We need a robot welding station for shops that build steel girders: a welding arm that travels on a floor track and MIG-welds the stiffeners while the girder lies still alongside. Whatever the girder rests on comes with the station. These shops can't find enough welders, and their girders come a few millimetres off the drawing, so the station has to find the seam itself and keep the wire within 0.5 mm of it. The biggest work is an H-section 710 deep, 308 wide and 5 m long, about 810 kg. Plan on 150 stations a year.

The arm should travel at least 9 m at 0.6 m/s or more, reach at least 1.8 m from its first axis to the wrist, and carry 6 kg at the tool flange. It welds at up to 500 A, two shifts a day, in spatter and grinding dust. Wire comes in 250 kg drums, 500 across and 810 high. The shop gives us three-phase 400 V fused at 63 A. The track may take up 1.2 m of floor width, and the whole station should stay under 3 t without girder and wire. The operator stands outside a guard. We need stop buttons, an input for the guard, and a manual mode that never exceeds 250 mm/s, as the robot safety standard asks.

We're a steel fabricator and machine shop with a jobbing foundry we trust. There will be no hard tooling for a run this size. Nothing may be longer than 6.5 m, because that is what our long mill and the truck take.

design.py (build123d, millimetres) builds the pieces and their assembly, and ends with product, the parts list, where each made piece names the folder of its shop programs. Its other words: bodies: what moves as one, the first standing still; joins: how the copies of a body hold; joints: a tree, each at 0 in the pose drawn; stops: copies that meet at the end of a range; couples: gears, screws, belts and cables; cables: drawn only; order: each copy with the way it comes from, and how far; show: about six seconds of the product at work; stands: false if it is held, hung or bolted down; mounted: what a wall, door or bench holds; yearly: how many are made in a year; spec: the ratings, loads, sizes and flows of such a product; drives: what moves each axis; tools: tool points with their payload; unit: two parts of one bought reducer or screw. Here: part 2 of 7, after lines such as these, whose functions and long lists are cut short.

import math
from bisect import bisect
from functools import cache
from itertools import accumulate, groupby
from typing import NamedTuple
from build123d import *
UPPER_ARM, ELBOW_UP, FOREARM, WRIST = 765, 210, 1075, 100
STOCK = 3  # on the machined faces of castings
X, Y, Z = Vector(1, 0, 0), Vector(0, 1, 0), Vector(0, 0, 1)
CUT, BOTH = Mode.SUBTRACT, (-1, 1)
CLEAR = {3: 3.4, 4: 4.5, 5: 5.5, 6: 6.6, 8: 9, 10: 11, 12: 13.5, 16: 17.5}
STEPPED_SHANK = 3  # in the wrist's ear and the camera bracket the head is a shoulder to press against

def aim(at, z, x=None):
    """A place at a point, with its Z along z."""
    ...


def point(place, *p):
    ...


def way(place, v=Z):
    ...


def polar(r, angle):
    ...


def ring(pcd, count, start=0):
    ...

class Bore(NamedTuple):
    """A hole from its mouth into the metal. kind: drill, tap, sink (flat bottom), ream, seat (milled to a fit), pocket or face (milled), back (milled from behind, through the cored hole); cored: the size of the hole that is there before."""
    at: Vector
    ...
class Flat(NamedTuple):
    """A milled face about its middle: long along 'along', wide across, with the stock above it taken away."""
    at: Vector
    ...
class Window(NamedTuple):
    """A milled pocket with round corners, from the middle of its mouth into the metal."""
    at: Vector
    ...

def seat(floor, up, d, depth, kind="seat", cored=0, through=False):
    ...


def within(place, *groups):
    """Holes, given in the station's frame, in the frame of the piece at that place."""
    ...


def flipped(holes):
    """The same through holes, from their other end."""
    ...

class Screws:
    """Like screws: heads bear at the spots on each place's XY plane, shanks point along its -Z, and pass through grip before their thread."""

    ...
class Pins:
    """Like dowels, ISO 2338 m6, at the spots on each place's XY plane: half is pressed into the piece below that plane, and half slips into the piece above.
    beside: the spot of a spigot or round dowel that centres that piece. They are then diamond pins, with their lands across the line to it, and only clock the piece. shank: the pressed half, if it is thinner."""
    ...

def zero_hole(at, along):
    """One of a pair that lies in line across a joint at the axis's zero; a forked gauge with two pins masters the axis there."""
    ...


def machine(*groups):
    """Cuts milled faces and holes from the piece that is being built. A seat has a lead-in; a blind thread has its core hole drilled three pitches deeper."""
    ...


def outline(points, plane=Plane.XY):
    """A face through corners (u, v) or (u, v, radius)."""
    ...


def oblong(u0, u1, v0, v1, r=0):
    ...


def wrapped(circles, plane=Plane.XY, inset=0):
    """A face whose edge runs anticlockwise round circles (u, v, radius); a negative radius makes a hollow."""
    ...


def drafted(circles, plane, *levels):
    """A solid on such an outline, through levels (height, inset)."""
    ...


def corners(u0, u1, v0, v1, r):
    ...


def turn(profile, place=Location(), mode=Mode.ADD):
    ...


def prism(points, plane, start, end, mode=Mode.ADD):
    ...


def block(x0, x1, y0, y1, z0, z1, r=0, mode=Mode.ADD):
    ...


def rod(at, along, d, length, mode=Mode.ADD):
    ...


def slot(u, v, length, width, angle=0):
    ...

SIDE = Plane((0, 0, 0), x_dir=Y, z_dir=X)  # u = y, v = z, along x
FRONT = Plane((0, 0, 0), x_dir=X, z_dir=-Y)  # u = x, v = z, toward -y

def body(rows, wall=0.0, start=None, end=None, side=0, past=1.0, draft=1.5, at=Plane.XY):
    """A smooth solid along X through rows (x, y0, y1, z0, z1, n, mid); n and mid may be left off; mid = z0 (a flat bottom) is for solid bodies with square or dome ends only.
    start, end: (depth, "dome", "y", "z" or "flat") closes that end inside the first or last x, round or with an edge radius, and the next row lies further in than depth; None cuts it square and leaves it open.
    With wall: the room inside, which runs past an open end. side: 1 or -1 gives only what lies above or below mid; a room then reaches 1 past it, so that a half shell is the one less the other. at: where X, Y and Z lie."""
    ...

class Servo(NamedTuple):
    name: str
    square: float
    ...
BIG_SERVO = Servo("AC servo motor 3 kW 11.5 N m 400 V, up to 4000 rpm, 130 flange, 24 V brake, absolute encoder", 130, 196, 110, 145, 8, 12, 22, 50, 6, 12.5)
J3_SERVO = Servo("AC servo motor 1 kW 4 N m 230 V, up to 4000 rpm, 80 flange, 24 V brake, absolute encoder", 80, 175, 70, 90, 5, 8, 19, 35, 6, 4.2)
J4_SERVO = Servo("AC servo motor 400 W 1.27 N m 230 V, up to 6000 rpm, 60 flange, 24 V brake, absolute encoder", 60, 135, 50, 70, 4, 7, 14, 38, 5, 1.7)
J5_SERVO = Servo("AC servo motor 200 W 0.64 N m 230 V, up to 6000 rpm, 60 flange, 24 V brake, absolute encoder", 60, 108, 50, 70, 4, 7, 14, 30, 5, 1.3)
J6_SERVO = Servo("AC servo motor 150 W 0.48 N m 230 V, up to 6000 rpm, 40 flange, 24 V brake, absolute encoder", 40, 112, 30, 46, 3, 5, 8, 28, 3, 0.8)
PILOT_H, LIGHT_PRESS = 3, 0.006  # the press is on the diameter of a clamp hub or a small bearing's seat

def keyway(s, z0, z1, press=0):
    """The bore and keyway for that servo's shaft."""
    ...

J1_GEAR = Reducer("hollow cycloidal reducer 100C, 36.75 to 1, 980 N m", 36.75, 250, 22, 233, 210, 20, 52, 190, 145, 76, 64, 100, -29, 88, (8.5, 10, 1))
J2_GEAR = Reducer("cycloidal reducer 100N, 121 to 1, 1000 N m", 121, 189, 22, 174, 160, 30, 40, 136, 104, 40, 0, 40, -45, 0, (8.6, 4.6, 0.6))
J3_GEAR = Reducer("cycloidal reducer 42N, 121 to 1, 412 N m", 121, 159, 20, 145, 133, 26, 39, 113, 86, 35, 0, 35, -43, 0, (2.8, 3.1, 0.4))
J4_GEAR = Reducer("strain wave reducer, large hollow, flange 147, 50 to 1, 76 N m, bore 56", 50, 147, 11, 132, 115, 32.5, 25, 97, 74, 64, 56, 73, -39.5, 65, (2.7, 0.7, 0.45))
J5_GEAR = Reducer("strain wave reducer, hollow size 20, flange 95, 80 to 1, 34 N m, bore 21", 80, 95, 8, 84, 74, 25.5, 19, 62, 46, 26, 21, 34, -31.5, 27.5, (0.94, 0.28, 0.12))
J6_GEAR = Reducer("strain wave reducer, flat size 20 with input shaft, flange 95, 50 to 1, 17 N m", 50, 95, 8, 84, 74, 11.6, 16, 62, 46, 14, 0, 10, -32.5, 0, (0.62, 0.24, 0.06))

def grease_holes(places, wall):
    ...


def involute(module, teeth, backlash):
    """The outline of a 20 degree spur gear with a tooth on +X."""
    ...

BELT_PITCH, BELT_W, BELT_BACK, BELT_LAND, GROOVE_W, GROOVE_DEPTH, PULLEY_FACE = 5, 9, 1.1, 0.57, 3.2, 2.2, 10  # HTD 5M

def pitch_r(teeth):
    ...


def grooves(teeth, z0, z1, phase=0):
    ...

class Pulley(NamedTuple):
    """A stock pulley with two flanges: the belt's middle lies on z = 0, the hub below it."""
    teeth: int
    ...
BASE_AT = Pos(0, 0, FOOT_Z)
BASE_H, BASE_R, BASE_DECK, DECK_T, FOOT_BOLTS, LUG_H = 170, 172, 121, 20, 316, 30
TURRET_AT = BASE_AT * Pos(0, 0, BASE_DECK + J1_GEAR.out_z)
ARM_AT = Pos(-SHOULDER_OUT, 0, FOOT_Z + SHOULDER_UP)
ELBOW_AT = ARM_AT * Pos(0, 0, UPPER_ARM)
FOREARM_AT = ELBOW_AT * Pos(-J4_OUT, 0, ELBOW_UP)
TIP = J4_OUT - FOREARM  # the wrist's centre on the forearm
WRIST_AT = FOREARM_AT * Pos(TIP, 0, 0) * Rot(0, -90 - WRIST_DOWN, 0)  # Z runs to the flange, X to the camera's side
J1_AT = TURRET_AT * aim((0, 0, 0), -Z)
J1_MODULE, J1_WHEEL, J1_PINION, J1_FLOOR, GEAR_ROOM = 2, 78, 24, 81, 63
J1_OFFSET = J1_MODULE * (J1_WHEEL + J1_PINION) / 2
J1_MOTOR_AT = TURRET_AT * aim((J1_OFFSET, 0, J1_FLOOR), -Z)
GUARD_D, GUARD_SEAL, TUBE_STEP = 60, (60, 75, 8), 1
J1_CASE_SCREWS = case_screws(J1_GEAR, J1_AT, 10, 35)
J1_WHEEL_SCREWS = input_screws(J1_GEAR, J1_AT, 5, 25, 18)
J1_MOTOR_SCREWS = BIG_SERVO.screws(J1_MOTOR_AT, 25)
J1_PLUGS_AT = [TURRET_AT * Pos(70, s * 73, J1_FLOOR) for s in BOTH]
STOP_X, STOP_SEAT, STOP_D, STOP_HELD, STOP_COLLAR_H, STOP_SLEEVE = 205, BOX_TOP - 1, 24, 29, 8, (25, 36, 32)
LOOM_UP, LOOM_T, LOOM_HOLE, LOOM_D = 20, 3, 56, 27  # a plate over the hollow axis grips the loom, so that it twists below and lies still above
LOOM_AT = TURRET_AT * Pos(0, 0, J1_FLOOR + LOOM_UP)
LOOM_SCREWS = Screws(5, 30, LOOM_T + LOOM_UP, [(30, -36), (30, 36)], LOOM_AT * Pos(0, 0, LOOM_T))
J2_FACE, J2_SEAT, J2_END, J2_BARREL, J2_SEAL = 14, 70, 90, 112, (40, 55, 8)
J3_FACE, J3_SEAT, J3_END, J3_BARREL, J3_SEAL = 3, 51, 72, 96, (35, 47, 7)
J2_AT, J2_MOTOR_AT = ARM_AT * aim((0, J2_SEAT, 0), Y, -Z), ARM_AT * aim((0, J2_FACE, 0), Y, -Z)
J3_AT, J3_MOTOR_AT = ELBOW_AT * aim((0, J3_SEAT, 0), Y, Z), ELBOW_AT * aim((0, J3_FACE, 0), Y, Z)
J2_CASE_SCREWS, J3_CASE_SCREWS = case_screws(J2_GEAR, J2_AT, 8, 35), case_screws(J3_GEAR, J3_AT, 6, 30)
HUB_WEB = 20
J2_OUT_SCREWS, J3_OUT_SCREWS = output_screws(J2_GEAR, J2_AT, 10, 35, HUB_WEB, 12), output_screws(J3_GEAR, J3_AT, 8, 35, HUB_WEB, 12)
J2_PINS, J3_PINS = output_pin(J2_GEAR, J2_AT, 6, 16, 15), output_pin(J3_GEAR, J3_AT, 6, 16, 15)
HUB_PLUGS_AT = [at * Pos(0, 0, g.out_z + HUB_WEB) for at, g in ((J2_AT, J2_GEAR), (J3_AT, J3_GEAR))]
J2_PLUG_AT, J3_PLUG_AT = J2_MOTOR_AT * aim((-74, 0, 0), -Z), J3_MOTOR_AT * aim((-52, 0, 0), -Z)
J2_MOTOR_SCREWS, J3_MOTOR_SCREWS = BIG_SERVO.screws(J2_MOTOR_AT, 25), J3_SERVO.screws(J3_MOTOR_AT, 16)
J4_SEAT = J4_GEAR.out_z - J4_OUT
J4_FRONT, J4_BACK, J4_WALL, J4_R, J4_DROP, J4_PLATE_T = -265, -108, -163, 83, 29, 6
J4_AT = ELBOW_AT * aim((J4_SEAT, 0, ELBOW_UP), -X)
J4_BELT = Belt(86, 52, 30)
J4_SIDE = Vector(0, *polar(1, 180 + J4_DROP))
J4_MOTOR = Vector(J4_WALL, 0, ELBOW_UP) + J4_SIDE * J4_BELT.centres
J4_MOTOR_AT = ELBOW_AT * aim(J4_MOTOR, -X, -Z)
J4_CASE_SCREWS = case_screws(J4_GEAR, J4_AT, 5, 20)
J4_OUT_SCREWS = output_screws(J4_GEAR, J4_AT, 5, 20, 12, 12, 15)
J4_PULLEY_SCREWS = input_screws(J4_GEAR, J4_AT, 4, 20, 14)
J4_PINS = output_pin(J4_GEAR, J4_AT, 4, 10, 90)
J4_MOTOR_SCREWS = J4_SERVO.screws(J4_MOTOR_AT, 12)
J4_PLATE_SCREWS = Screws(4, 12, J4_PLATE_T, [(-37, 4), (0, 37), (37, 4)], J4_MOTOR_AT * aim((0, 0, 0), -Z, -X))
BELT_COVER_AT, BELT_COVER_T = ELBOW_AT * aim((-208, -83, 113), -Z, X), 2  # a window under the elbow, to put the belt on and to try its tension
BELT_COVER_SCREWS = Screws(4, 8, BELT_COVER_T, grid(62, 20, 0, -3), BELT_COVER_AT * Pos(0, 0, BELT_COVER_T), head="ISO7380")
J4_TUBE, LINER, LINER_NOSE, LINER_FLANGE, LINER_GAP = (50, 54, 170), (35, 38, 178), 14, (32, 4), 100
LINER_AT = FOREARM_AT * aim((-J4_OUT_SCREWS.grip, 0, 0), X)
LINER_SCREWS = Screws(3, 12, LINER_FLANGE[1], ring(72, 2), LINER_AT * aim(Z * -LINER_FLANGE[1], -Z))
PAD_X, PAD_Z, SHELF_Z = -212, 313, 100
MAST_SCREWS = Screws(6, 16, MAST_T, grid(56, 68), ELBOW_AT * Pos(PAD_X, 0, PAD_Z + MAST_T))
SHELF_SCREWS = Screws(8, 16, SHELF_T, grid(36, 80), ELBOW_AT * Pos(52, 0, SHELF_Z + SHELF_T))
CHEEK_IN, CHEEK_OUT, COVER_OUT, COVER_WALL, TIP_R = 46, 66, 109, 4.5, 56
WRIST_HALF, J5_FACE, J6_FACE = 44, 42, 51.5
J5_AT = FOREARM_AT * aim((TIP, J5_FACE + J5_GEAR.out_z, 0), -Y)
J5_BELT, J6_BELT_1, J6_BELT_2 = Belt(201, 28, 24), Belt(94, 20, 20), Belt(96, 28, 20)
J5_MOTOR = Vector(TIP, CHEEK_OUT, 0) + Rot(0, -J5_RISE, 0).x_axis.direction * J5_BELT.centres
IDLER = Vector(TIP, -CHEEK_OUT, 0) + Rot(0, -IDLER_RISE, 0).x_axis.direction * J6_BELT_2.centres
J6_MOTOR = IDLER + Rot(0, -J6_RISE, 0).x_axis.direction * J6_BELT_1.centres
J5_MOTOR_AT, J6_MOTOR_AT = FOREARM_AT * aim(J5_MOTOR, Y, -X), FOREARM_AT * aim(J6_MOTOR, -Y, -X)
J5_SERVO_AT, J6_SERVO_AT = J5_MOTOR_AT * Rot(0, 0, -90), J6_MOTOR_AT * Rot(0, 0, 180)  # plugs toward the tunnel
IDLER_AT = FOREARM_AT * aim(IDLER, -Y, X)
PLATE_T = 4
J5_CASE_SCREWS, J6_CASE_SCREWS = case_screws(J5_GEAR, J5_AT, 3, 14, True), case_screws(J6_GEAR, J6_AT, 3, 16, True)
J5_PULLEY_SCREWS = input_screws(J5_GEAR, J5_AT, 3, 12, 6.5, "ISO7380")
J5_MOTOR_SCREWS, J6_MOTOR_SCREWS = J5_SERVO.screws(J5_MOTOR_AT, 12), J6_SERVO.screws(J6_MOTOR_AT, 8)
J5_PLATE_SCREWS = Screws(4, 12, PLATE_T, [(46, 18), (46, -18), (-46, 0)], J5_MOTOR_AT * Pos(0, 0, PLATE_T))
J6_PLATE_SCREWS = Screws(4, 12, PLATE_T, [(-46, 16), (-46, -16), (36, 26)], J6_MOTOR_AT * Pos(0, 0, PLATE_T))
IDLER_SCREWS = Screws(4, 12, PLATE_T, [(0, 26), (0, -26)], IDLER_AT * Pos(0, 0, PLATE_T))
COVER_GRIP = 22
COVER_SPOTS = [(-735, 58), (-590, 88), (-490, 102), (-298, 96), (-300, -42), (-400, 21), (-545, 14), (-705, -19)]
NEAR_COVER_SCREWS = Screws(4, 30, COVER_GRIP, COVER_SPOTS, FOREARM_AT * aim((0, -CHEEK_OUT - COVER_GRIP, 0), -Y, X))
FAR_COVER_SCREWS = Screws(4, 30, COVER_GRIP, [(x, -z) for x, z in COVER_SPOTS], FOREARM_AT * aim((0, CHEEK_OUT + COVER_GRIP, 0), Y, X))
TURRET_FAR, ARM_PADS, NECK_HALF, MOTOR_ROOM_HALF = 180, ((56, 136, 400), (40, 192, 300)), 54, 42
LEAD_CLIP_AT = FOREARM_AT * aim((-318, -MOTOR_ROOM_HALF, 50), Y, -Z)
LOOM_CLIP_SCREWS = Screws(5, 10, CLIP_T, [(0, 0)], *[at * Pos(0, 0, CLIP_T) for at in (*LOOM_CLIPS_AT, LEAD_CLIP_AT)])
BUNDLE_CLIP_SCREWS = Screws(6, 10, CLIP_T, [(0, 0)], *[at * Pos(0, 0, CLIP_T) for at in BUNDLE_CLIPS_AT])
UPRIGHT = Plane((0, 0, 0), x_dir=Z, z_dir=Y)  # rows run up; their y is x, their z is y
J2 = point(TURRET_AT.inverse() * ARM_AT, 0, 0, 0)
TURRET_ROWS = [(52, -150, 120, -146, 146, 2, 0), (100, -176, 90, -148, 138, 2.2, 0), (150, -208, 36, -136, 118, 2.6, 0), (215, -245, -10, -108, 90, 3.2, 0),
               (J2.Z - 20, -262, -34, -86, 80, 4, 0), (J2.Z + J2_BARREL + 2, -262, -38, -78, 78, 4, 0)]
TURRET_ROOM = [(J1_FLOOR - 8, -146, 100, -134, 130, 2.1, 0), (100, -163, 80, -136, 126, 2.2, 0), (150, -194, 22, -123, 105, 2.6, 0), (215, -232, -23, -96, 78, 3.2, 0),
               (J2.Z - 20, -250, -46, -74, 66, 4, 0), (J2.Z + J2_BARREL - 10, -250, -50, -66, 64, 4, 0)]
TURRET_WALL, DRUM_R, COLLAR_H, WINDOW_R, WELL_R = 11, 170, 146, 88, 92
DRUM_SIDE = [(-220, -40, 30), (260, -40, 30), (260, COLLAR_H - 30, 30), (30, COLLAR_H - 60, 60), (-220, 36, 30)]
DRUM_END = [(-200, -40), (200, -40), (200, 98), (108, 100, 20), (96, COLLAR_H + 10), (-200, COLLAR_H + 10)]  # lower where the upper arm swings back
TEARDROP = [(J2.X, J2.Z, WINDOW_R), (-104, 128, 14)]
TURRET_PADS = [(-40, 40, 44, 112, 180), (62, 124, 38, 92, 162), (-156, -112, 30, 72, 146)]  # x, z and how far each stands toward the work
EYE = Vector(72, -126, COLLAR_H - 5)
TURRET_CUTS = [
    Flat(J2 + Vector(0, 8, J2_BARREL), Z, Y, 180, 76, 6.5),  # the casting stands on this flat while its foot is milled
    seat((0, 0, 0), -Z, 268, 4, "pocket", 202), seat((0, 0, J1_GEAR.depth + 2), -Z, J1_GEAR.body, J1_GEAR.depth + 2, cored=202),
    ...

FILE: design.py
TURRET_HOLES = [
    *within(TURRET_AT, J1_CASE_SCREWS.tapped(), J1_MOTOR_SCREWS.tapped(), J2_CASE_SCREWS.tapped(), J2_MOTOR_SCREWS.tapped(), LOOM_SCREWS.tapped(), LOOM_CLIP_SCREWS.tapped(sets=1), BUNDLE_CLIP_SCREWS.tapped(sets=1),
            grease_holes(J1_PLUGS_AT, J1_FLOOR - GEAR_ROOM + 3), grease_holes([J2_PLUG_AT], J2_SEAT - J2_GEAR.depth - 1 - J2_FACE)),
    *[Bore(Vector(x, -TURRET_PADS[pad][4], z), Y, 8, 12, "tap", False) for pad, x, z in ((0, -22, 60), (0, 22, 60), (1, 93, 65))],
    zero_hole((0, BASE_R + 5, 10), -Y), zero_hole(J2 + Vector(-J2_BARREL - 3, 80, 0), X)]
# Drains and lashing holes, which also hold the casting on the mill
TURRET_DRAINS = [Bore(Vector(x, y, z), -Z, 8, z - 50) for x, y, z in ((48, -138, COLLAR_H), (100, -108, COLLAR_H), (48, 138, 104), (88, 118, 104))]
TURRET_LASHINGS = [Bore(Vector(x, s * out, z), -Y * s, 6.6, out - inner) for x, z, out, inner in ((-22, 93.5, 180, 104), (22, 93.5, 180, 104), (-140, 38, 146, 66)) for s in BOTH]
EYE_THREAD = [Bore(EYE, -Z, 16, 24, "tap")]


def turret_drum(inset):
    """The round lower part: it falls toward the front, and bulges at the back under the motor."""
    with BuildPart() as drum:
        turn([(0, 0), (DRUM_R - inset, 0), (DRUM_R - inset, 200), (0, 200)])
        turn([(0, 56), (88 - inset, 60), (103 - inset, 72, 10), (103 - inset, 200), (0, 200)], Pos(J1_OFFSET, 0, 0))
        add(drafted(DRUM_SIDE, FRONT, (-190, 5 + inset), (0, inset), (190, 5 + inset)), mode=Mode.INTERSECT)
        prism([(y - inset * (0 < y < 200), z - inset * (0 < z < COLLAR_H), *r) for y, z, *r in DRUM_END], SIDE, -300, 300, Mode.INTERSECT)
    return drum.part


@cache
def turret_skin():
    with BuildPart() as skin:
        add(turret_drum(0))
        turn([(0, -STOCK), (134, -STOCK), (136, 0), (BASE_R + 5, 1), (BASE_R + 5, 19, 4), (DRUM_R - 4, 25), (0, 25)])
        add(body(TURRET_ROWS, end=(J2_BARREL + 2, "z"), at=UPRIGHT))
        turn([(0, 0), (J2_BARREL + 5, 0), (J2_BARREL + 2, J2_END + STOCK, 3), (0, J2_END + STOCK)], aim(J2, Y))
        for x0, x1, z0, z1, out in TURRET_PADS:
            add(drafted(corners(x0, x1, z0, z1, 8), FRONT, (0, -3), (out - 3, 0), (out, 3)))
        add(drafted(corners(-40, 40, 36, 102, 8), FRONT, (0, -3), (3 - TURRET_FAR, 0), (-TURRET_FAR, 3)))  # the far side's pad
        add(drafted([(-STOP_X - 14, 7, 4), (-164, 7, 4), (-164, 34, 4), (-STOP_X - 14, 21, 4)], FRONT, (-12, 0.4), (0, 0), (12, 0.4)))  # the stop's dog
    return skin.part


@cache
def turret_rooms():
    """Three cores: the hollow above the floor, the gear room under it."""
    floor = J1_FLOOR + STOCK
    with BuildPart() as upper:
        add(turret_drum(TURRET_WALL))
        add(body(TURRET_ROOM, end=(J2_BARREL - TURRET_WALL, "z"), at=UPRIGHT))
        turn([(0, J2_FACE - STOCK), (J2_BARREL - 6, J2_FACE - STOCK, 6), (J2_BARREL, J2_END - 2 * TURRET_WALL, 10), (J2_BARREL + 72, 140), (0, 140)], aim(J2, Y), CUT)  # the barrel flares into the wall behind its milled face
        block(-300, 300, -200, 200, -10, floor, mode=CUT)
        turn([(0, -24), (18, -24), (22, 0), (0, 0)], Pos(EYE), CUT)
        rod((J1_OFFSET, 0, floor + 4), Z, 2 * WELL_R - 3, COLLAR_H + 36 - floor)
        rod((60, 0, 170), Z, 140, 50)
        prism(wrapped(TEARDROP), FRONT, 30, 165)
        prism(slot(-30, 240, 110, 52, 90), SIDE, -60, 20)  # the loom leaves here
        turn([(0, -10), (23, -10), (23, J2_SEAT - J2_GEAR.depth + 2), (76, J2_SEAT - J2_GEAR.depth + 2, 5), (76, J2_END + STOCK), (0, J2_END + STOCK)], aim(J2, Y))
    with BuildPart() as gears:
        turn([(0, -STOCK), (101, -STOCK), (101, J1_GEAR.depth + 8), (112, J1_GEAR.depth + 20), (112, GEAR_ROOM - 1, 8), (32, GEAR_ROOM - 1), (32, floor), (0, floor)])
        rod((J1_OFFSET, 0, J1_GEAR.depth + 6), Z, 66, floor - J1_GEAR.depth - 6)
    with BuildPart() as moat:
        turn([(129, -STOCK), (DRUM_R - 10, -STOCK), (DRUM_R - 10, 50, 8), (150, 56), (124, 56, 6), (124, 40), (129, 34)])
        rod((J1_OFFSET, 0, 16), Z, 88, 60, CUT)
    return upper.part, gears.part, moat.part


def make_turret():
    with BuildPart() as turret:
        add(turret_skin())
        for room in turret_rooms():
            add(room, mode=CUT)
        machine(TURRET_CUTS, TURRET_HOLES, TURRET_DRAINS, TURRET_LASHINGS, EYE_THREAD)
    return turret.part


# ---------------------------------------------------------------- upper arm
J2_FLANGE, J3_FLANGE, ARM_PARTING, ARM_WALL = J2_SEAT + J2_GEAR.out_z, J3_SEAT + J3_GEAR.out_z, 150, 9
ARM_ROWS = [(-120, -120, 124, 116, 186, 5, 150), (15, -120, 126, 116, 186, 5, 150), (90, -76, 134, 118, 188, 5, 150), (160, -28, 138, 120, 190, 6, 150), (260, -6, 139, 120, 190, 6, 150), (360, 2, 138, 120, 190, 6, 150),
            (460, 0, 133, 120, 190, 6, 150), (560, -12, 122, 120, 188, 6, 150), (650, -42, 106, 118, 184, 6, 150), (715, -78, 92, 116, 174, 5, 150), (UPPER_ARM - 10, -88, 86, 114, 166, 5, 150), (UPPER_ARM + 88, -88, 84, 114, 160, 5, 150)]
ARM_POCKETS = [[(42, 248), (98, 234), (74, 190)], [(22, 210), (14, 150), (54, 166)], [(110, 194), (118, 150), (84, 160)],
               [(26, 572), (84, 580), (44, 626)], [(0, 632), (22, 652), (-14, 672)], [(84, 616), (70, 690), (48, 650)]]
ARM_WINDOW = (69, 400)  # the core's middle print, on the far side
ARM_CUTS = [
    seat((0, J2_FLANGE - 4, 0), -Y, 216, 4, "pocket"), seat((0, J2_FLANGE, 0), -Y, J2_GEAR.out_d, 4), seat((0, J2_FLANGE + HUB_WEB, 0), Y, 134, 4, "pocket"),
    seat((0, J3_FLANGE - 4, UPPER_ARM), -Y, 166, 4, "pocket"), seat((0, J3_FLANGE, UPPER_ARM), -Y, J3_GEAR.out_d, 4), seat((0, J3_FLANGE + HUB_WEB, UPPER_ARM), Y, 110, 4, "pocket")]
ARM_HOLES = [
    *within(ARM_AT, J2_OUT_SCREWS.clear(), J3_OUT_SCREWS.clear(), J2_PINS.holes(1), J3_PINS.holes(1), grease_holes(HUB_PLUGS_AT, HUB_WEB),
            LOOM_CLIP_SCREWS.tapped(sets=1, first=1), BUNDLE_CLIP_SCREWS.tapped(ARM_WALL + 3, first=1)),
    zero_hole((-105.5, J2_FLANGE + 1, 0), X), zero_hole((-79, J3_FLANGE + 10, UPPER_ARM), X)]
ARM_DRAINS = [Bore(Vector(x, 191, z), -Y, 6.6, 68) for x, z in ((30, 176), (72, 224), (52, 592), (66, 650))]  # in the pockets; they also hold the casting on the mill


def clip_pad(x, y, z):
    return drafted(corners(x - 11, x + 33, z - 11, z + 11, 5), FRONT, (4 - y, 0), (-y, 1))


@cache
def upper_arm_skin():
    with BuildPart() as skin:
        add(body(ARM_ROWS, start=(120, "z"), end=(88, "z"), at=UPRIGHT))
        turn([(0, J2_FLANGE - 4 - STOCK), (104, J2_FLANGE - 4 - STOCK, 3), (108, 140), (0, 140)], aim((0, 0, 0), Y))
        turn([(0, J3_FLANGE - 4 - STOCK), (78, J3_FLANGE - 4 - STOCK, 3), (80, 140), (0, 140)], aim((0, 0, UPPER_ARM), Y))
        add(drafted(corners(-66, 0, 70, 172, 6), FRONT, (-180, 1), (-ARM_PARTING, 0), (-119, 1)))  # stop lug
        add(clip_pad(*ARM_PADS[1]))
        for pocket in ARM_POCKETS:
            sense = 1 if Vector(*pocket[1]).sub(Vector(*pocket[0])).cross(Vector(*pocket[2]) - Vector(*pocket[0])).Z > 0 else -1
            add(drafted([(x, z, 6) for x, z in pocket[::sense]], FRONT, (-126, 2), (-110, 0)), mode=CUT)
    return skin.part


@cache
def upper_arm_room():
    rows = [(s, x0 + ARM_WALL + 2, x1 - ARM_WALL - 2, 134, y1 - ARM_WALL, 4, 152) for s, x0, x1, _, y1, _, _ in ARM_ROWS[2:-2]]
    with BuildPart() as room:
        add(body([(40, -40, 56, 136, 176, 4, 152), *rows, (UPPER_ARM - 20, -40, 40, 136, 160, 4, 152)], at=UPRIGHT))
        turn([(0, J2_FLANGE + HUB_WEB + STOCK), (92, J2_FLANGE + HUB_WEB + STOCK, 10), (95, 230), (0, 230)], aim((0, 0, 0), Y))
        turn([(0, J3_FLANGE + HUB_WEB + STOCK), (66, J3_FLANGE + HUB_WEB + STOCK, 8), (69, 230), (0, 230)], aim((0, 0, UPPER_ARM), Y))
        prism(slot(*ARM_WINDOW, 90, 44, 90), FRONT, -230, -160)
        add(clip_pad(*ARM_PADS[0]), mode=CUT)
    return room.part


def make_upper_arm():
    with BuildPart() as arm:
        add(upper_arm_skin())
        add(upper_arm_room(), mode=CUT)
        machine(ARM_CUTS, ARM_HOLES, ARM_DRAINS)
    return arm.part


# ---------------------------------------------------------------- elbow
LEVEL = Plane((0, 0, 0), x_dir=X, z_dir=Y)  # rows run along x; their y is -z, their z is y
J4 = Vector(0, 0, ELBOW_UP)
NECK = [(-30, -20, 50), (-20, 56, 30), (-104, 142, 26), (-212, 176, 30), (-216, 108, 24)]
BELT_WINDOW = point(ELBOW_AT.inverse() * BELT_COVER_AT, 0, 0, 0)
ELBOW_CUTS = [
    seat(Y * J3_END, Y, 196, 4, "pocket", 124), seat(Y * J3_SEAT, Y, J3_GEAR.flange + 3, J3_END - J3_SEAT, "pocket", 124),
    seat(Y * (J3_SEAT - J3_GEAR.depth - 1), Y, 116, STOCK + 1, "pocket"), seat(Y * (J3_SEAT - J3_GEAR.depth - 1), Y, J3_GEAR.body, J3_GEAR.depth + 1, cored=116),
    seat(Y * (J3_FACE + 12), Y, J3_SEAL[1], 9), seat(Y * J3_FACE, Y, 41, 12, "pocket", through=True), seat(Y * J3_FACE, -Y, 120, 4, "pocket"), seat(Y * (J3_FACE + PILOT_H + 1), -Y, J3_SERVO.pilot, PILOT_H + 1),
    seat(J4 + X * J4_FRONT, -X, 170, 6, "pocket", 100), seat(J4 + X * J4_SEAT, -X, J4_GEAR.flange + 3, J4_SEAT - J4_FRONT, "pocket", 100), seat(J4 + X * (J4_SEAT + J4_GEAR.depth + 1), -X, J4_GEAR.body, J4_GEAR.depth + 1, cored=104),
    seat(J4 + X * J4_BACK, X, 74, 5, "pocket", 46), seat(J4 + X * (J4_BACK - 24), X, J4_TUBE[1] - TUBE_STEP, 24, cored=46, through=True),
    seat(J4_MOTOR - Vector(J4_PLATE_T, 7, 0), X, 100, J4_PLATE_T + 6, "pocket"), seat(J4_MOTOR - X * 16, X, J4_SERVO.pilot + 4, 16 - J4_PLATE_T, "pocket", through=True),
    Window(BELT_WINDOW - Vector(0, 3, 7), Z, X, 86, 60, 7, 10), Window(BELT_WINDOW, Z, X, 48, 38, 36, 10),
    Flat(J4 + Vector(J4_FRONT + 36, J4_R - 3, 0), Y, X, 84, 48, 3.5),  # it lies on this flat in the mill
    Flat(Vector(PAD_X, 0, PAD_Z), Z, Y, 90, 100, 5), Flat(Vector(54, 0, SHELF_Z), Z, Y, 120, 74, 5)]
ELBOW_HOLES = within(ELBOW_AT, J3_CASE_SCREWS.tapped(), J3_MOTOR_SCREWS.tapped(), J4_CASE_SCREWS.tapped(), J4_PLATE_SCREWS.tapped(), MAST_SCREWS.tapped(), SHELF_SCREWS.tapped())
NECK_PORT, NECK_PORT_AT = (28, 5), ELBOW_AT * aim((-60, -18, 132), (-1, 0, -1))  # a spare cable hole under the J4 boss, shut by a cap
ELBOW_SMALL_HOLES = [
    *within(ELBOW_AT, [Bore(point(NECK_PORT_AT, 0, 0, -5), way(NECK_PORT_AT), NECK_PORT[0], 20)]),
    *within(ELBOW_AT, BELT_COVER_SCREWS.tapped(), LOOM_CLIP_SCREWS.tapped(11, 1, 2), grease_holes([J3_PLUG_AT], J3_SEAT - J3_GEAR.depth - 1 - J3_FACE)),
    Bore(Vector(-200, J4_MOTOR.Y - 45, J4_MOTOR.Z), Y, 6, 8, "tap", False), zero_hole((1 - J3_BARREL, 62, 0), X), zero_hole(J4 + Vector(-235, J4_R - 3, 0), -Y)]

# Holes for cable ties, which also hold the casting on the mill
ELBOW_TIES = [Bore(Vector(x, s * 58, z), -Y * s, 6.6, 58) for x, z in ((-120, 20), (-140, 135), (52, 92)) for s in BOTH]
ELBOW_TIES_ALONG = [Bore(Vector(PAD_X + 46, s * 18, PAD_Z - 10), -X, 8, 92) for s in BOTH]


def motor_bulge():
    with BuildPart() as bulge:
        prism(wrapped([(J4_MOTOR.Y, J4_MOTOR.Z, 45), (0, J4_MOTOR.Z, 48), (0, ELBOW_UP, 57)]), SIDE, J4_FRONT, J4_WALL + 10)
        add(drafted(corners(J4_FRONT + 4, J4_WALL + STOCK + 2, 0, 300, 10), FRONT, (0, 0), (138, 3), (146, 9)), mode=Mode.INTERSECT)
    return bulge.part


@cache
def elbow_skin():
    with BuildPart() as skin:
        turn([(0, -68), (J3_BARREL - 3, -68, 6), (J3_BARREL, 0), (J3_BARREL - 2, J3_END + STOCK, 3), (0, J3_END + STOCK)], aim((0, 0, 0), Y))
        add(drafted(NECK, FRONT, (-NECK_HALF, 10), (8 - NECK_HALF, 2), (0, 0), (NECK_HALF - 8, 2), (NECK_HALF, 10)))
        turn([(0, J4_FRONT - STOCK), (J4_R, J4_FRONT - STOCK, 2), (J4_R, -200, 30), (66, -168, 10), (54, -140, 8), (46, -136, 3), (42, -120, 3), (36, -118), (34, J4_BACK + STOCK), (0, J4_BACK + STOCK)], aim(J4, X))
        add(motor_bulge())
        for z, top in ((222, 87), (240, 83)):  # two ribs along the barrel
            add(drafted([(-254, z, 6), (-204, z, 6)], FRONT, (68, 0), (top, 2)))
        add(drafted(corners(PAD_X - 46, PAD_X + 46, 250, PAD_Z + STOCK, 5), FRONT, (-42, 1.2), (0, 0), (42, 1.2)))
        add(drafted(corners(18, 86, 30, SHELF_Z + STOCK, 6), FRONT, (-58, 1.6), (0, 0), (58, 1.6)))
        turn([(0, -70), (81, -70), (78, J3_FACE - STOCK, 8), (0, J3_FACE - STOCK)], aim((0, 0, 0), Y), CUT)
        turn([(0, J3_SEAT - J3_GEAR.depth + 2), (61, J3_SEAT - J3_GEAR.depth + 2, 4), (63, 80), (0, 80)], aim((0, 0, 0), Y), CUT)
    return skin.part


@cache
def elbow_room():
    with BuildPart() as room:
        turn([(0, J4_FRONT - 10), (53, J4_FRONT - 10), (53, -180, 10), (31, -130), (23, -130), (23, J4_BACK + 10), (0, J4_BACK + 10)], aim(J4, X))
        prism(wrapped([(0, ELBOW_UP, 48), (J4_MOTOR.Y, J4_MOTOR.Z, 31)]), SIDE, J4_SEAT + 12, J4_WALL - 15)  # the belt's room begins behind the case screws' threads
        prism(wrapped([(-108, 6, 6), (-62, 104, 8), (-106, 144, 12), (-200, 170, 12), (-212, 112, 16)]), FRONT, -43, 43)
    return room.part


def make_elbow():
    with BuildPart() as elbow:
        add(elbow_skin())
        add(elbow_room(), mode=CUT)
        machine(ELBOW_CUTS, ELBOW_HOLES, ELBOW_SMALL_HOLES, ELBOW_TIES, ELBOW_TIES_ALONG)
    return elbow.part


# ---------------------------------------------------------------- forearm and its covers
CHEEK = [(TIP, 0, TIP_R), (-425, -990, -1000), (-384, -11, -22), (-308, -35, 21), (-304, 92, 21), (-365, 70, 61), (-373, -1081, 1200)]
FOREARM_ROWS = [(-330, -120, 40, -60, 60, (4, 4), 0), (-280, -104, 54, -58, 58, 3.4, 0), (-235, -74, 54, -56, 56, 2.6, 0), (-190, -60, 55, -56, 56, 2.1, 0), (-140, -58, 57, -57, 57, 2, 0),
                (-100, -68, 68, -68, 68, 2, 0), (-60, -74, 74, -74, 74, 2, 0), (0, -76, 76, -76, 76, 2, 0)]
TUNNEL, BRIDGE = 84, -486
WRIST_CENTRE = Vector(TIP, 0, 0)
J5_FLOOR, J6_FLOOR = J5_FACE + J5_GEAR.out_z - J5_GEAR.thick, J6_FACE + J6_GEAR.out_z - J6_GEAR.thick
J5_WINDOW = oblong(J5_MOTOR.X - 36, J5_MOTOR.X + 34, J5_MOTOR.Z - 32, J5_MOTOR.Z + 33, 9)
J6_WINDOW = oblong(J6_MOTOR.X - 28, J6_MOTOR.X + 38, J6_MOTOR.Z - 23, J6_MOTOR.Z + 24, 6)

FOREARM_CUTS = [
    seat(X * 3, X, 160, 7, "pocket", 58), seat((0, 0, 0), X, J4_GEAR.out_d, 3, cored=58),
    Flat(Vector(-45, 72, 0), Y, X, 110, 60, 5.5),  # it lies on this flat in the mill
    *[Flat(Vector(-570, s * CHEEK_OUT, 36), Y * s, X, 580, 192, 3.5) for s in BOTH],
    *[cut for s, g, floor in ((1, J5_GEAR, J5_FLOOR), (-1, J6_GEAR, J6_FLOOR)) for cut in (
        seat(WRIST_CENTRE + Y * s * floor, Y * s, g.flange + 1, CHEEK_OUT - floor, "pocket", 64), seat(WRIST_CENTRE + Y * s * CHEEK_IN, Y * s, g.body, floor - CHEEK_IN, cored=64, through=True))]]
HUB_BACK = seat(X * -J4_OUT_SCREWS.grip, -X, 88, STOCK, "back", 58)  # J4's output screws and the liner bear on it
FOREARM_HOLES = [
    *within(FOREARM_AT, flipped(J4_OUT_SCREWS.clear()), J4_PINS.holes(1), [Bore(h.at + h.way * h.depth, -h.way, h.d, h.depth, "tap") for h in LINER_SCREWS.tapped(J4_OUT_SCREWS.grip)],
            J5_CASE_SCREWS.tapped(J5_FLOOR - CHEEK_IN), J6_CASE_SCREWS.tapped(J6_FLOOR - CHEEK_IN), J5_PLATE_SCREWS.tapped(), J6_PLATE_SCREWS.tapped(),
            IDLER_SCREWS.tapped(), NEAR_COVER_SCREWS.tapped(), FAR_COVER_SCREWS.tapped(),
            [Bore(point(LEAD_CLIP_AT, 0, 0, MOTOR_ROOM_HALF + CHEEK_OUT), -Y, 12, CHEEK_OUT - MOTOR_ROOM_HALF)], LOOM_CLIP_SCREWS.tapped(first=3)),  # a key reaches the clip's screw through the far wall
    zero_hole((-8, 72, 0), -Y), zero_hole((TIP, -52, 1 - TIP_R), Z)]
# Sunk holes under the covers vent them, and hold the casting on the mill
FOREARM_VENTS = [Bore(Vector(x, s * (CHEEK_OUT - 6), z), -Y * s, 6.6, 28) for x, z in ((-728, 20), (-530, 60), (-320, 0)) for s in BOTH]


@cache
def forearm_skin():
    reach = CHEEK_OUT + STOCK
    with BuildPart() as skin:
        add(body(FOREARM_ROWS, at=LEVEL))
        turn([(0, -2), (77, -2), (77, 3 + STOCK), (0, 3 + STOCK)], aim((0, 0, 0), X))
        add(drafted(CHEEK, FRONT, (-reach, 1.8), (0, 0), (reach, 1.8)))
        for vent in FOREARM_VENTS:
            turn([(0, 0), (13, 0, 3), (15, 10), (0, 10)], aim(vent.at, -vent.way), CUT)
        for side in BOTH:  # flutes in the hub
            for z, floor in ((0, 65), (34, 56), (-34, 56)):
                add(drafted([(-130, z * side, 8), (-26, z * side, 8)], Plane((0, 0, 0), x_dir=X, z_dir=Y * side), (floor, 3), (floor + 24, 0)), mode=CUT)
    return skin.part


@cache
def forearm_room():
    with BuildPart() as room:
        prism([(-900, -90), (-380, -90), (-380, 0), (-420, 40, 20), (BRIDGE, 40, 12), (BRIDGE, 160), (-900, 160)], FRONT, -CHEEK_IN, CHEEK_IN)  # the fork
        turn([(0, 12), (HUB_BACK.cored / 2, 12), (HUB_BACK.cored / 2, HUB_BACK.at.X), (52, HUB_BACK.at.X, 6), (52, -80, 20), (TUNNEL / 2 + 3, -130, 20), (TUNNEL / 2 + 3, -260, 20), (TUNNEL / 2, -290), (TUNNEL / 2, -440), (0, -440)], aim((0, 0, 0), X))
        rod(WRIST_CENTRE - Y * (CHEEK_OUT + STOCK), Y, J5_GEAR.body - 8, 2 * (CHEEK_OUT + STOCK))
        prism(J5_WINDOW, FRONT, -CHEEK_OUT - STOCK, 50)
        prism(J6_WINDOW, FRONT, -50, CHEEK_OUT + STOCK)
        prism(oblong(-418, -296, 22, 102, 10), FRONT, -MOTOR_ROOM_HALF, MOTOR_ROOM_HALF)  # the motors' leads drop into the tunnel
    return room.part


def make_forearm():
    with BuildPart() as forearm:
        add(forearm_skin())
        add(forearm_room(), mode=CUT)
        machine(FOREARM_CUTS, [HUB_BACK], FOREARM_HOLES, FOREARM_VENTS)
    return forearm.part


COVER_NOTCH = corners(-299, -260, 16, 66, 8)  # in the rear face
COVER_CUTS = {s: [Flat(Vector(-570, s * CHEEK_OUT, 36), -Y * s, X, 580, 192, 3.5)] for s in BOTH}
COVER_HOLES = {s: within(FOREARM_AT, flipped(screws.clear(COVER_OUT - CHEEK_OUT - COVER_GRIP))) for s, screws in ((-1, NEAR_COVER_SCREWS), (1, FAR_COVER_SCREWS))}


@cache
def cover_shapes(side):
    """The side cover's skin, and the room in it."""
    if side > 0:
        return [shape.mirror(Plane.XZ) for shape in cover_shapes(-1)]
    rim, top = CHEEK_OUT - STOCK, COVER_OUT - COVER_WALL
    with BuildPart() as skin:
        add(drafted(CHEEK, FRONT, (rim, 1.6), (COVER_OUT - 8, 2.6), (COVER_OUT - 2.5, 5), (COVER_OUT, 10)))
        add(drafted(COVER_NOTCH, FRONT, (CHEEK_OUT + 7, 2), (COVER_OUT + 1, 0)), mode=CUT)
    with BuildPart() as room:
        add(drafted(CHEEK, FRONT, (rim, 1.6 + COVER_WALL), (top - 5, 2.6 + COVER_WALL), (top, 7 + COVER_WALL)))
        add(drafted(COVER_NOTCH, FRONT, (rim - 1, 2.5 - COVER_WALL), (COVER_OUT + 1, -COVER_WALL)), mode=CUT)
        for x, z in COVER_SPOTS:
            turn([(0, rim), (7.5, rim), (7.5, top), (0, top)], aim((x, 0, z), -Y), CUT)
    return skin.part, room.part


def make_side_cover(side):
    with BuildPart() as cover:
        add(cover_shapes(side)[0])
        add(cover_shapes(side)[1], mode=CUT)
        machine(COVER_CUTS[side], COVER_HOLES[side])
    return cover.part


# ---------------------------------------------------------------- the drives of J1 to J4
PRESS = 0.03  # on the diameter of a pressed shaft
GEAR_W, BACKLASH = 18, 0.15
J1_WHEEL_AT = J1_AT * aim((0, 0, J1_GEAR.in_z), -Z)
J1_WHEEL_OUT = [(J1_GEAR.in_d / 2 + 6, -2), (J1_GEAR.in_d / 2 + 6, 0), (J1_MODULE * (J1_WHEEL + 2) / 2, 0), (J1_MODULE * (J1_WHEEL + 2) / 2, GEAR_W)]
J1_WHEEL_IN = [(J1_GEAR.in_d / 2, -2), (J1_GEAR.in_d / 2, 0), (J1_GEAR.bore / 2, 0), (J1_GEAR.bore / 2, GEAR_W - 2), (J1_GEAR.bore / 2 + 2, GEAR_W - 2), (J1_GEAR.bore / 2 + 2, GEAR_W)]
J1_WHEEL_HOLES = within(J1_WHEEL_AT, J1_WHEEL_SCREWS.clear())
J1_ROTOR_AT = J1_MOTOR_AT * Rot(0, 0, 180 / J1_PINION)
J1_PINION_AT = J1_ROTOR_AT * Pos(0, 0, 12)
GUARD_AT, GUARD_L, GUARD_BORE = BASE_AT * Pos(0, 0, BASE_DECK - DECK_T), 156, 54
J4_TUBE_AT = ELBOW_AT * aim(J4 + X * J4_BACK, -X)
GUARD_SEAL_AT, J2_SEAL_AT, J3_SEAL_AT = TURRET_AT * Pos(0, 0, GEAR_ROOM), J2_MOTOR_AT * Pos(0, 0, 16), J3_MOTOR_AT * Pos(0, 0, 12)

LOOM_SPACERS_AT = [LOOM_AT * Pos(u, v, -LOOM_UP) for u, v in LOOM_SCREWS.spots]
LOOM_BUSH = ([(LOOM_HOLE / 2, -3), (LOOM_HOLE / 2 + 1, 0), (LOOM_HOLE / 2, 0), (LOOM_HOLE / 2, LOOM_T), (32, LOOM_T), (32, LOOM_T + 3)], [(LOOM_D / 2, -3), (LOOM_D / 2, LOOM_T + 3)])


STOP_TOP = STOP_COLLAR_H + STOP_SLEEVE[2]
STOP_PIN = ([(STOP_D / 2 - 0.5, -STOP_HELD), ((STOP_D + 2 * PRESS) / 2, 1.5 - STOP_HELD), ((STOP_D + 2 * PRESS) / 2, 0), (17, 0), (17, STOP_COLLAR_H),
             (STOP_SLEEVE[0] / 2 + 0.2, STOP_COLLAR_H), (STOP_SLEEVE[0] / 2 + 0.2, STOP_TOP - 1.5), (STOP_SLEEVE[0] / 2 - 1, STOP_TOP)],)
DRAIN_OUT = (22, 0, 20)


def make_drain_elbow():
    with BuildPart() as elbow:
        turn([(0, -8), (5, -8), (5, 0), (7, 0), (7, DRAIN_OUT[2] + 7, 3), (0, DRAIN_OUT[2] + 7)])
        rod(Z * DRAIN_OUT[2], X, 12, DRAIN_OUT[0])
        rod(Z * -8, Z, 6, DRAIN_OUT[2] + 12, CUT)
        rod(Z * DRAIN_OUT[2], X, 5, DRAIN_OUT[0], CUT)
    return elbow.part


def make_loom_plate():
    edge = wrapped([(0, 0, 35), *[(u, v, 6) for u, v in LOOM_SCREWS.spots]])
    return plate(edge, LOOM_T, [Bore(Z * LOOM_T, -Z, LOOM_HOLE, LOOM_T)], within(LOOM_AT, LOOM_SCREWS.clear()))


class Pinion(NamedTuple):
    """A pinion with its hub from z = 0 to its teeth; the key and a set screw lie toward +X."""
    module: float
    teeth: int
    hub: float
    hub_l: float
    wide: float
    shaft: Servo
    screw: int

    @property
    def out(self):
        tip, r = self.module * (self.teeth + 2) / 2, self.hub / 2
        return [(r - 0.5, 0), (r, 0.5), (r, self.hub_l), (tip, self.hub_l), (tip, self.hub_l + self.wide)]

    @property
    def inside(self):
        r, end = self.shaft.shaft / 2, self.hub_l + self.wide
        return [(r + 0.5, 0), (r, 0.5), (r, end)]

    @property
    def holes(self):
        return [Bore(Vector(self.hub / 2, 0, self.hub_l / 2), -X, self.screw, self.hub / 2 - self.shaft.key_top, "tap")]

    @property
    def set_screw(self):
        return aim((self.shaft.key_top + self.screw, 0, self.hub_l / 2), X)


J1_SPUR = Pinion(J1_MODULE, J1_PINION, 40, 20, GEAR_W + 2, BIG_SERVO, 6)


def lathe(outside, inside=()):
    """A turned piece from its outer and inner lines, both from the low end up."""
    turn([*outside, *(inside[::-1] or [(0, outside[-1][1]), (0, outside[0][1])])])


def teeth(module, count, z0, z1):
    """Cuts a spur gear's gaps, the first of them on +X."""
    with BuildSketch(Plane.XY.offset(z0)) as gaps:
        Circle(module * (count + 4) / 2)
        add(Rot(0, 0, 180 / count) * involute(module, count, BACKLASH / 2), mode=CUT)
    extrude(gaps.sketch, z1 - z0, mode=CUT)


def make_pinion(p):
    with BuildPart() as pinion:
        lathe(p.out, p.inside)
        teeth(p.module, p.teeth, p.hub_l, p.hub_l + p.wide)
        keyway(p.shaft, 0, p.hub_l + p.wide)
        machine(p.holes)
    return pinion.part


def make_j1_wheel():
    with BuildPart() as wheel:
        lathe(J1_WHEEL_OUT, J1_WHEEL_IN)
        teeth(J1_MODULE, J1_WHEEL, 0, GEAR_W)
        machine(J1_WHEEL_HOLES)
    return wheel.part


def tube_lines(bore, outside, length, held, press=PRESS):
    """A cable tube from drawn stock: its low end is turned down and pressed in as far as the shoulder."""
    r, end = outside / 2, (outside - TUBE_STEP + press) / 2
    return [(end - 0.3, 0), (end, 0.8), (end, held), (r, held), (r, length - 1), (r - 0.5, length)], [(bore / 2 + 0.3, 0), (bore / 2, 0.3), (bore / 2, length - 0.3), (bore / 2 + 0.3, length)]


GUARD_LINES, J4_TUBE_LINES = tube_lines(GUARD_BORE, GUARD_D, GUARD_L, DECK_T, 0.08), tube_lines(*J4_TUBE, 24, 0.06)


def make_turned(lines, *holes):
    with BuildPart() as part:
        lathe(*lines)
        machine(*holes)
    return part.part


def make_j4_liner():
    """Its flange lies against the forearm's hub on z = 0, and is open below for the motors' leads."""
    (bore, outside, length), (rim, t) = LINER, LINER_FLANGE
    with BuildPart() as liner:
        rod(Z * -t, Z, 2 * rim, t)
        prism(slot(0, 0, 2 * LINER_SCREWS.spots[0][0] + 9, 9), Plane.XY, -t, 0)  # two lugs
        prism([(0, 0), polar(2 * rim, -90 - LINER_GAP / 2), polar(2 * rim, -90 + LINER_GAP / 2)], Plane.XY, -t, 0, CUT)
        rod(Z * -LINER_NOSE, Z, outside, LINER_NOSE + length)
        turn([(0, -LINER_NOSE), (bore / 2 + 0.5, -LINER_NOSE), (bore / 2, 3 - LINER_NOSE), (bore / 2, length - 3), (bore / 2 + 0.5, length), (0, length)], mode=CUT)
        machine(within(LINER_AT, LINER_SCREWS.clear()))
    return liner.part


def input_pulley_lines(g, count, cup, wide):
    """A pulley that is screwed to a reducer's input end on z = 0, and cups it; its one flange lies on that side, and the other has a lead-in for the belt."""
    r, low = pitch_r(count) - BELT_LAND, wide - PULLEY_FACE - 0.5
    return [(r + 2.5, -cup), (r + 2.5, low), (r, low), (r, wide - 0.6), (r - 0.6, wide)], [(g.in_d / 2, -cup), (g.in_d / 2, 0), (g.bore / 2, 0), (g.bore / 2, wide)]


J4_PULLEY_AT, J5_PULLEY_AT = J4_AT * aim((0, 0, J4_GEAR.in_z), -Z), J5_AT * aim((0, 0, J5_GEAR.in_z), -Z)
J4_PULLEY = (input_pulley_lines(J4_GEAR, J4_BELT.first, 2, J4_PULLEY_SCREWS.grip), J4_BELT.first, within(J4_PULLEY_AT, J4_PULLEY_SCREWS.clear()))
J5_PULLEY = (input_pulley_lines(J5_GEAR, J5_BELT.first, 5.6, J5_PULLEY_SCREWS.grip), J5_BELT.first, within(J5_PULLEY_AT, J5_PULLEY_SCREWS.clear()))


def make_input_pulley(lines, count, holes):
    with BuildPart() as pulley:
        lathe(*lines)
        grooves(count, lines[0][1][1], lines[0][-1][1])
        machine(holes)
    return pulley.part


J4_PLANE, OUTER_PLANE, INNER_PLANE = 34, 27.5, 14  # belts' middles, from the faces that the motors stand on
J4_DRIVER, J5_DRIVER, J6_DRIVER, J6_DRIVEN = Pulley(J4_BELT.second, 14, 27, J4_SERVO), Pulley(24, 14, 27, J5_SERVO), Pulley(20, 8, 22, J6_SERVO), Pulley(28, 10, 27)
J4_DRIVER_AT, J5_DRIVER_AT, J6_DRIVER_AT = J4_MOTOR_AT * Pos(0, 0, J4_PLANE), J5_SERVO_AT * Pos(0, 0, OUTER_PLANE), J6_SERVO_AT * Pos(0, 0, INNER_PLANE) * Rot(180, 0, 0)
J6_DRIVEN_AT = FOREARM_AT * aim((TIP, -CHEEK_OUT - OUTER_PLANE, 0), -Y)
J4_BELT_AT = ELBOW_AT * aim(J4 + X * (J4_WALL - J4_PLANE), -X, J4_SIDE)
J5_BELT_AT = FOREARM_AT * aim((TIP, CHEEK_OUT + OUTER_PLANE, 0), Y, Vector(J5_MOTOR.X - TIP, 0, J5_MOTOR.Z))
J6_BELT_1_AT = FOREARM_AT * aim(IDLER - Y * INNER_PLANE, -Y, J6_MOTOR - IDLER)
J6_BELT_2_AT = FOREARM_AT * aim((TIP, -CHEEK_OUT - OUTER_PLANE, 0), -Y, Vector(IDLER.X - TIP, 0, IDLER.Z))


# ---------------------------------------------------------------- plates that tension the belts
class MotorPlate(NamedTuple):
    """It slides by travel on its screws, at that angle."""
    edge: Face
    servo: Servo
    screws: Screws
    motor_screws: Screws
    at: Location
    travel: float = 3
    angle: float = 0

    @property
    def threads(self):
        return within(self.at, self.motor_screws.tapped(through=self.screws.grip))


J4_PLATE = MotorPlate(wrapped([(-24, -24, 7), (24, -24, 7), (37, 4, 10), (25, 25, 8), (0, 37, 10), (-25, 25, 8), (-37, 4, 10)]), J4_SERVO, J4_PLATE_SCREWS, J4_MOTOR_SCREWS, J4_MOTOR_AT, 6, 90 - J4_DROP)
J5_PLATE = MotorPlate(outline([(-53, -9, 4), (-34, -33, 6), (34, -33, 6), (54, -25, 4), (54, 25, 4), (34, 33, 6), (-34, 33, 6), (-53, 9, 4)]), J5_SERVO, J5_PLATE_SCREWS, J5_MOTOR_SCREWS, J5_MOTOR_AT)
J6_PLATE = MotorPlate(outline([(-54, -23, 5), (24, -23, 5), (44, 18, 5), (44, 33, 4), (26, 33, 5), (-54, 23, 5)]), J6_SERVO, J6_PLATE_SCREWS, J6_MOTOR_SCREWS, J6_MOTOR_AT)


def make_motor_plate(p):
    t = p.screws.grip
    with BuildPart() as part:
        prism(p.edge, Plane.XY, 0, t)
        Hole(p.servo.pilot / 2 + 0.1)
        for u, v in p.screws.spots:
            prism(slot(u, v, CLEAR[4] + p.travel, CLEAR[4], p.angle), Plane.XY, 0, t, CUT)
        machine(p.threads)
    return part.part


def make_belt_cover():
    return plate(oblong(-38, 38, -25, 25, 6), BELT_COVER_T, within(BELT_COVER_AT, BELT_COVER_SCREWS.clear()))


# The double pulley between J6's two belts runs on two bearings: their outer rings are pressed in, and their inner rings slip onto a stub, between its shoulder and a washer
IDLER_BEARING, IDLER_LOW, IDLER_HIGH, IDLER_TOP, STUB_TOP = (10, 19, 5), 8.5, 24, 33, 29.1
STUB_SCREWS = Screws(4, 8, 1, [(0, 0)], IDLER_AT * Pos(0, 0, STUB_TOP + 1), head="ISO7380")
IDLER_MID, IDLER_R, IDLER_SEAT = (INNER_PLANE + OUTER_PLANE) / 2, pitch_r(J6_BELT_1.first) - BELT_LAND, (IDLER_BEARING[1] - 2 * LIGHT_PRESS) / 2
STUB_R = (IDLER_BEARING[0] - 0.01) / 2
STUB_LINES = ([(32, 0), (32, PLATE_T), (6.4, PLATE_T), (6.4, IDLER_LOW), (STUB_R, IDLER_LOW), (STUB_R, STUB_TOP - 0.5), (4.5, STUB_TOP)],)
STUB_HOLES = [h._replace(d=5.5) for h in within(IDLER_AT, IDLER_SCREWS.clear())] + within(IDLER_AT, STUB_SCREWS.tapped())  # its two foot holes are oversize, to share the tension between the belts
IDLER_LINES = ([(IDLER_R, IDLER_LOW), (IDLER_R, IDLER_MID - 1), (IDLER_R + 2, IDLER_MID - 1), (IDLER_R + 2, IDLER_MID + 1), (IDLER_R, IDLER_MID + 1), (IDLER_R, IDLER_TOP)],
               [(9.8, IDLER_LOW), (IDLER_SEAT, IDLER_LOW + 0.3), (IDLER_SEAT, IDLER_LOW + 5), (8.5, IDLER_LOW + 5), (8.5, IDLER_HIGH), (IDLER_SEAT, IDLER_HIGH), (IDLER_SEAT, IDLER_TOP - 0.3), (9.8, IDLER_TOP)])
IDLER_BEARINGS_AT = [IDLER_AT * Pos(0, 0, z) for z in (IDLER_LOW, IDLER_HIGH)]


def make_idler():
    with BuildPart() as idler:
        lathe(*IDLER_LINES)
        grooves(J6_BELT_1.first, IDLER_LOW, IDLER_MID - 1)
        grooves(J6_BELT_1.first, IDLER_MID + 1, IDLER_TOP)
    return idler.part


# ---------------------------------------------------------------- wrist
# It is open behind its centre: the torch cable bends there, and enters the hollow spindle 30 ahead of it. J5's reducer carries it by an ear.
# J6's reducer drives the spindle through a bevel pair, at 117 rpm at most, in a grease room that two sealed bearings and a lip seal close.
WRIST_R, WRIST_FROM, BEARING_TO, WRIST_WIDE, WRIST_OPEN, EAR_IN = 58, 30, 66, 52, -18, 29
NIP = 0.2  # both rings of the spindle's bearing stand so far out of their seats: the retainer clamps the outer one, and the bevel ring the inner one
WRIST_TO = BEARING_TO - NIP
WRIST_EDGE = wrapped([(0, 0, WRIST_R), (WRIST_WIDE - 4, WRIST_TO - 4, 4), (4 - WRIST_WIDE, WRIST_TO - 4, 4)])
BEVEL_MODULE, BEVEL_WHEEL, BEVEL_RING, BEVEL_FACE, BEVEL_RIM, BEVEL_PLAY = 2, 47, 34, 9, 3, 0.03
WHEEL_ROOM, WHEEL_FLOOR, RING_ROOM, JOURNAL_FACE, JOURNAL_T, RETAINER_T = 100, 26.5, 72.5, 40, 2.5, 5
# The shim under the journal is chosen to bring the lapped pair to its backlash, and the one on the hub to suit
JOURNAL_SHIM, HUB_SHIM = (WHEEL_ROOM + 0.4, 2 * WRIST_R - 1, 0.5), (22, 32, 1)
SHIM_FACE = JOURNAL_FACE - JOURNAL_SHIM[2]
SPINDLE_BEARING, SPINDLE_SEAL, JOURNAL_BEARING, JOURNAL_IN = (60, 76, 8), (40, 47, 4), (35, 47, 7), 36
BEARING_Z, SEAL_Z = BEARING_TO - SPINDLE_BEARING[2], WRIST_FROM + 2.5
STUB_D, STUB_FLATS, HUB_T, HUB_TO = 22, 18, 7, 14.5  # J6's hub and the bevel wheel share two flats
SPINDLE_BEARING_AT, SPINDLE_SEAL_AT, RETAINER_AT = [WRIST_AT * Pos(0, 0, z) for z in (BEARING_Z, SEAL_Z, BEARING_TO)]
WHEEL_AT, BEVEL_RING_AT = WRIST_AT * aim((0, 0, 0), -Y, Z), WRIST_AT * Rot(0, 0, -90)
JOURNAL_AT, JOURNAL_BEARING_AT, J6_HUB_AT = WHEEL_AT * Pos(0, 0, JOURNAL_FACE), WHEEL_AT * Pos(0, 0, JOURNAL_IN), WHEEL_AT * aim(Z * J6_FACE, -Z)
EAR_AT = WRIST_AT * aim((0, WRIST_HALF, 0), -Y, X)
# A 12.9 screw on the axis clamps the wheel to the hub, so that friction carries the torque both ways. It goes in through J5's hollow, the ear and the wrist's wall, and two caps shut these holes
WHEEL_GRIP, KEY_HOLE, END_CAP = 5, 14.5, (16, 4)
WHEEL_SCREWS = Screws(8, 16, WHEEL_GRIP, [(0, 0)], J6_HUB_AT * Pos(0, 0, HUB_TO + WHEEL_GRIP))
JOURNAL_SHIM_AT, HUB_SHIM_AT = WHEEL_AT * Pos(0, 0, SHIM_FACE), J6_HUB_AT * Pos(0, 0, HUB_T)
END_CAPS_AT = [WRIST_AT * aim(Y * WRIST_OPEN, -Y), WRIST_AT * aim(Y * EAR_IN, Y)]


def capped_hole(cap, wall):
    return [Bore(cap.position, way(cap), END_CAP[0], END_CAP[1], "seat", False), Bore(point(cap, 0, 0, END_CAP[1]), way(cap), KEY_HOLE, wall - END_CAP[1], "pocket")]


def on_cone(count, mate, h, f=1):
    """Radius and height of a bevel gear's point h above its pitch cone, at the share f of the way from the apex to the teeth's large end."""
    angle, cone = math.atan2(count, mate), BEVEL_MODULE * math.hypot(count, mate) / 2
    return f * (cone * math.sin(angle) + h * math.cos(angle)), f * (cone * math.cos(angle) - h * math.sin(angle))


BEVEL_SMALL = 1 - 2 * BEVEL_FACE / BEVEL_MODULE / math.hypot(BEVEL_WHEEL, BEVEL_RING)
RING_WEB = on_cone(BEVEL_RING, BEVEL_WHEEL, -BEVEL_RIM, BEVEL_SMALL)[1]
RING_SCREWS = Screws(3, 25, BEARING_Z + NIP - RING_WEB, ring(47, 6), WRIST_AT * aim(Z * RING_WEB, -Z))
RETAINER_SCREWS = Screws(4, 14, RETAINER_T + NIP, [polar(46, a) for a in (0, 50, 130, 180, 230, 310)], RETAINER_AT * Pos(0, 0, RETAINER_T))
JOURNAL_SCREWS = Screws(3, 10, JOURNAL_T + JOURNAL_SHIM[2], ring(108, 6, 30), JOURNAL_AT * Pos(0, 0, JOURNAL_T), head="ISO7380")
EAR_SCREWS = Screws(6, 30, 18, [(-44, 36), (44, 36)], WRIST_AT * Pos(0, 0, WRIST_FROM + 18))
EAR_FACE, EAR_SPOTS = WRIST_AT * Pos(0, 0, WRIST_FROM), [(-34, 36), (34, 36)]
EAR_PINS, EAR_DIAMONDS = Pins(4, 10, EAR_SPOTS[:1], EAR_FACE), Pins(4, 10, EAR_SPOTS[1:], EAR_FACE, beside=EAR_SPOTS[0], shank=STEPPED_SHANK)
WRIST_PLUGS_AT = [WRIST_AT * aim((WRIST_WIDE + 1, 0, 47), X), WRIST_AT * aim((0, -32, 0.5 - WRIST_R), -Z)]
WRIST_CUTS = [
    Flat(Vector(0, -SHIM_FACE, -1), -Y, X, 2 * WRIST_R, 2 * BEARING_Z + 2, WRIST_HALF - SHIM_FACE), seat((0, -WHEEL_FLOOR, 0), -Y, WHEEL_ROOM, SHIM_FACE - WHEEL_FLOOR),
    Flat(Vector(0, WRIST_OPEN, WRIST_FROM - 45), Y, X, 2 * WRIST_R, 90, WRIST_HALF - WRIST_OPEN), Flat(Vector(0, J5_FACE - 0.5, WRIST_FROM - 8), Y, X, 2 * WRIST_R, 20, WRIST_HALF - J5_FACE + 0.5),
    seat(Z * BEARING_Z, Z, SPINDLE_BEARING[1], WRIST_TO - BEARING_Z), seat(Z * (SEAL_Z + SPINDLE_SEAL[2]), Z, RING_ROOM, BEARING_Z - SEAL_Z - SPINDLE_SEAL[2], "pocket"),
    seat(Z * SEAL_Z, Z, SPINDLE_SEAL[1], SPINDLE_SEAL[2]), seat(Z * (WRIST_FROM - 1), Z, SPINDLE_SEAL[0] + 2, SEAL_Z - WRIST_FROM + 1, "pocket"),
    *within(WRIST_AT, capped_hole(END_CAPS_AT[0], WHEEL_FLOOR + WRIST_OPEN))]
WRIST_HOLES = within(WRIST_AT, JOURNAL_SCREWS.tapped(), RETAINER_SCREWS.tapped(), EAR_SCREWS.clear(WRIST_TO - WRIST_FROM - EAR_SCREWS.grip))
WRIST_SMALL_HOLES = [*within(WRIST_AT, EAR_PINS.holes(1), EAR_DIAMONDS.holes(1), [Bore(point(at, 0, 0, 1), -way(at), 6, wall, "tap") for at, wall in zip(WRIST_PLUGS_AT, (18.5, 9))]),
                     zero_hole((-WRIST_R, WRIST_OPEN - 4.5, 0), X), zero_hole((-WRIST_WIDE - 2, 0, 47), X)]
EAR_EDGE = [(-21, -36, 25), (21, -36, 25), (WRIST_WIDE, 5, 10), (WRIST_WIDE, WRIST_FROM, 1), (-WRIST_WIDE, WRIST_FROM, 1), (-WRIST_WIDE, 5, 10)]
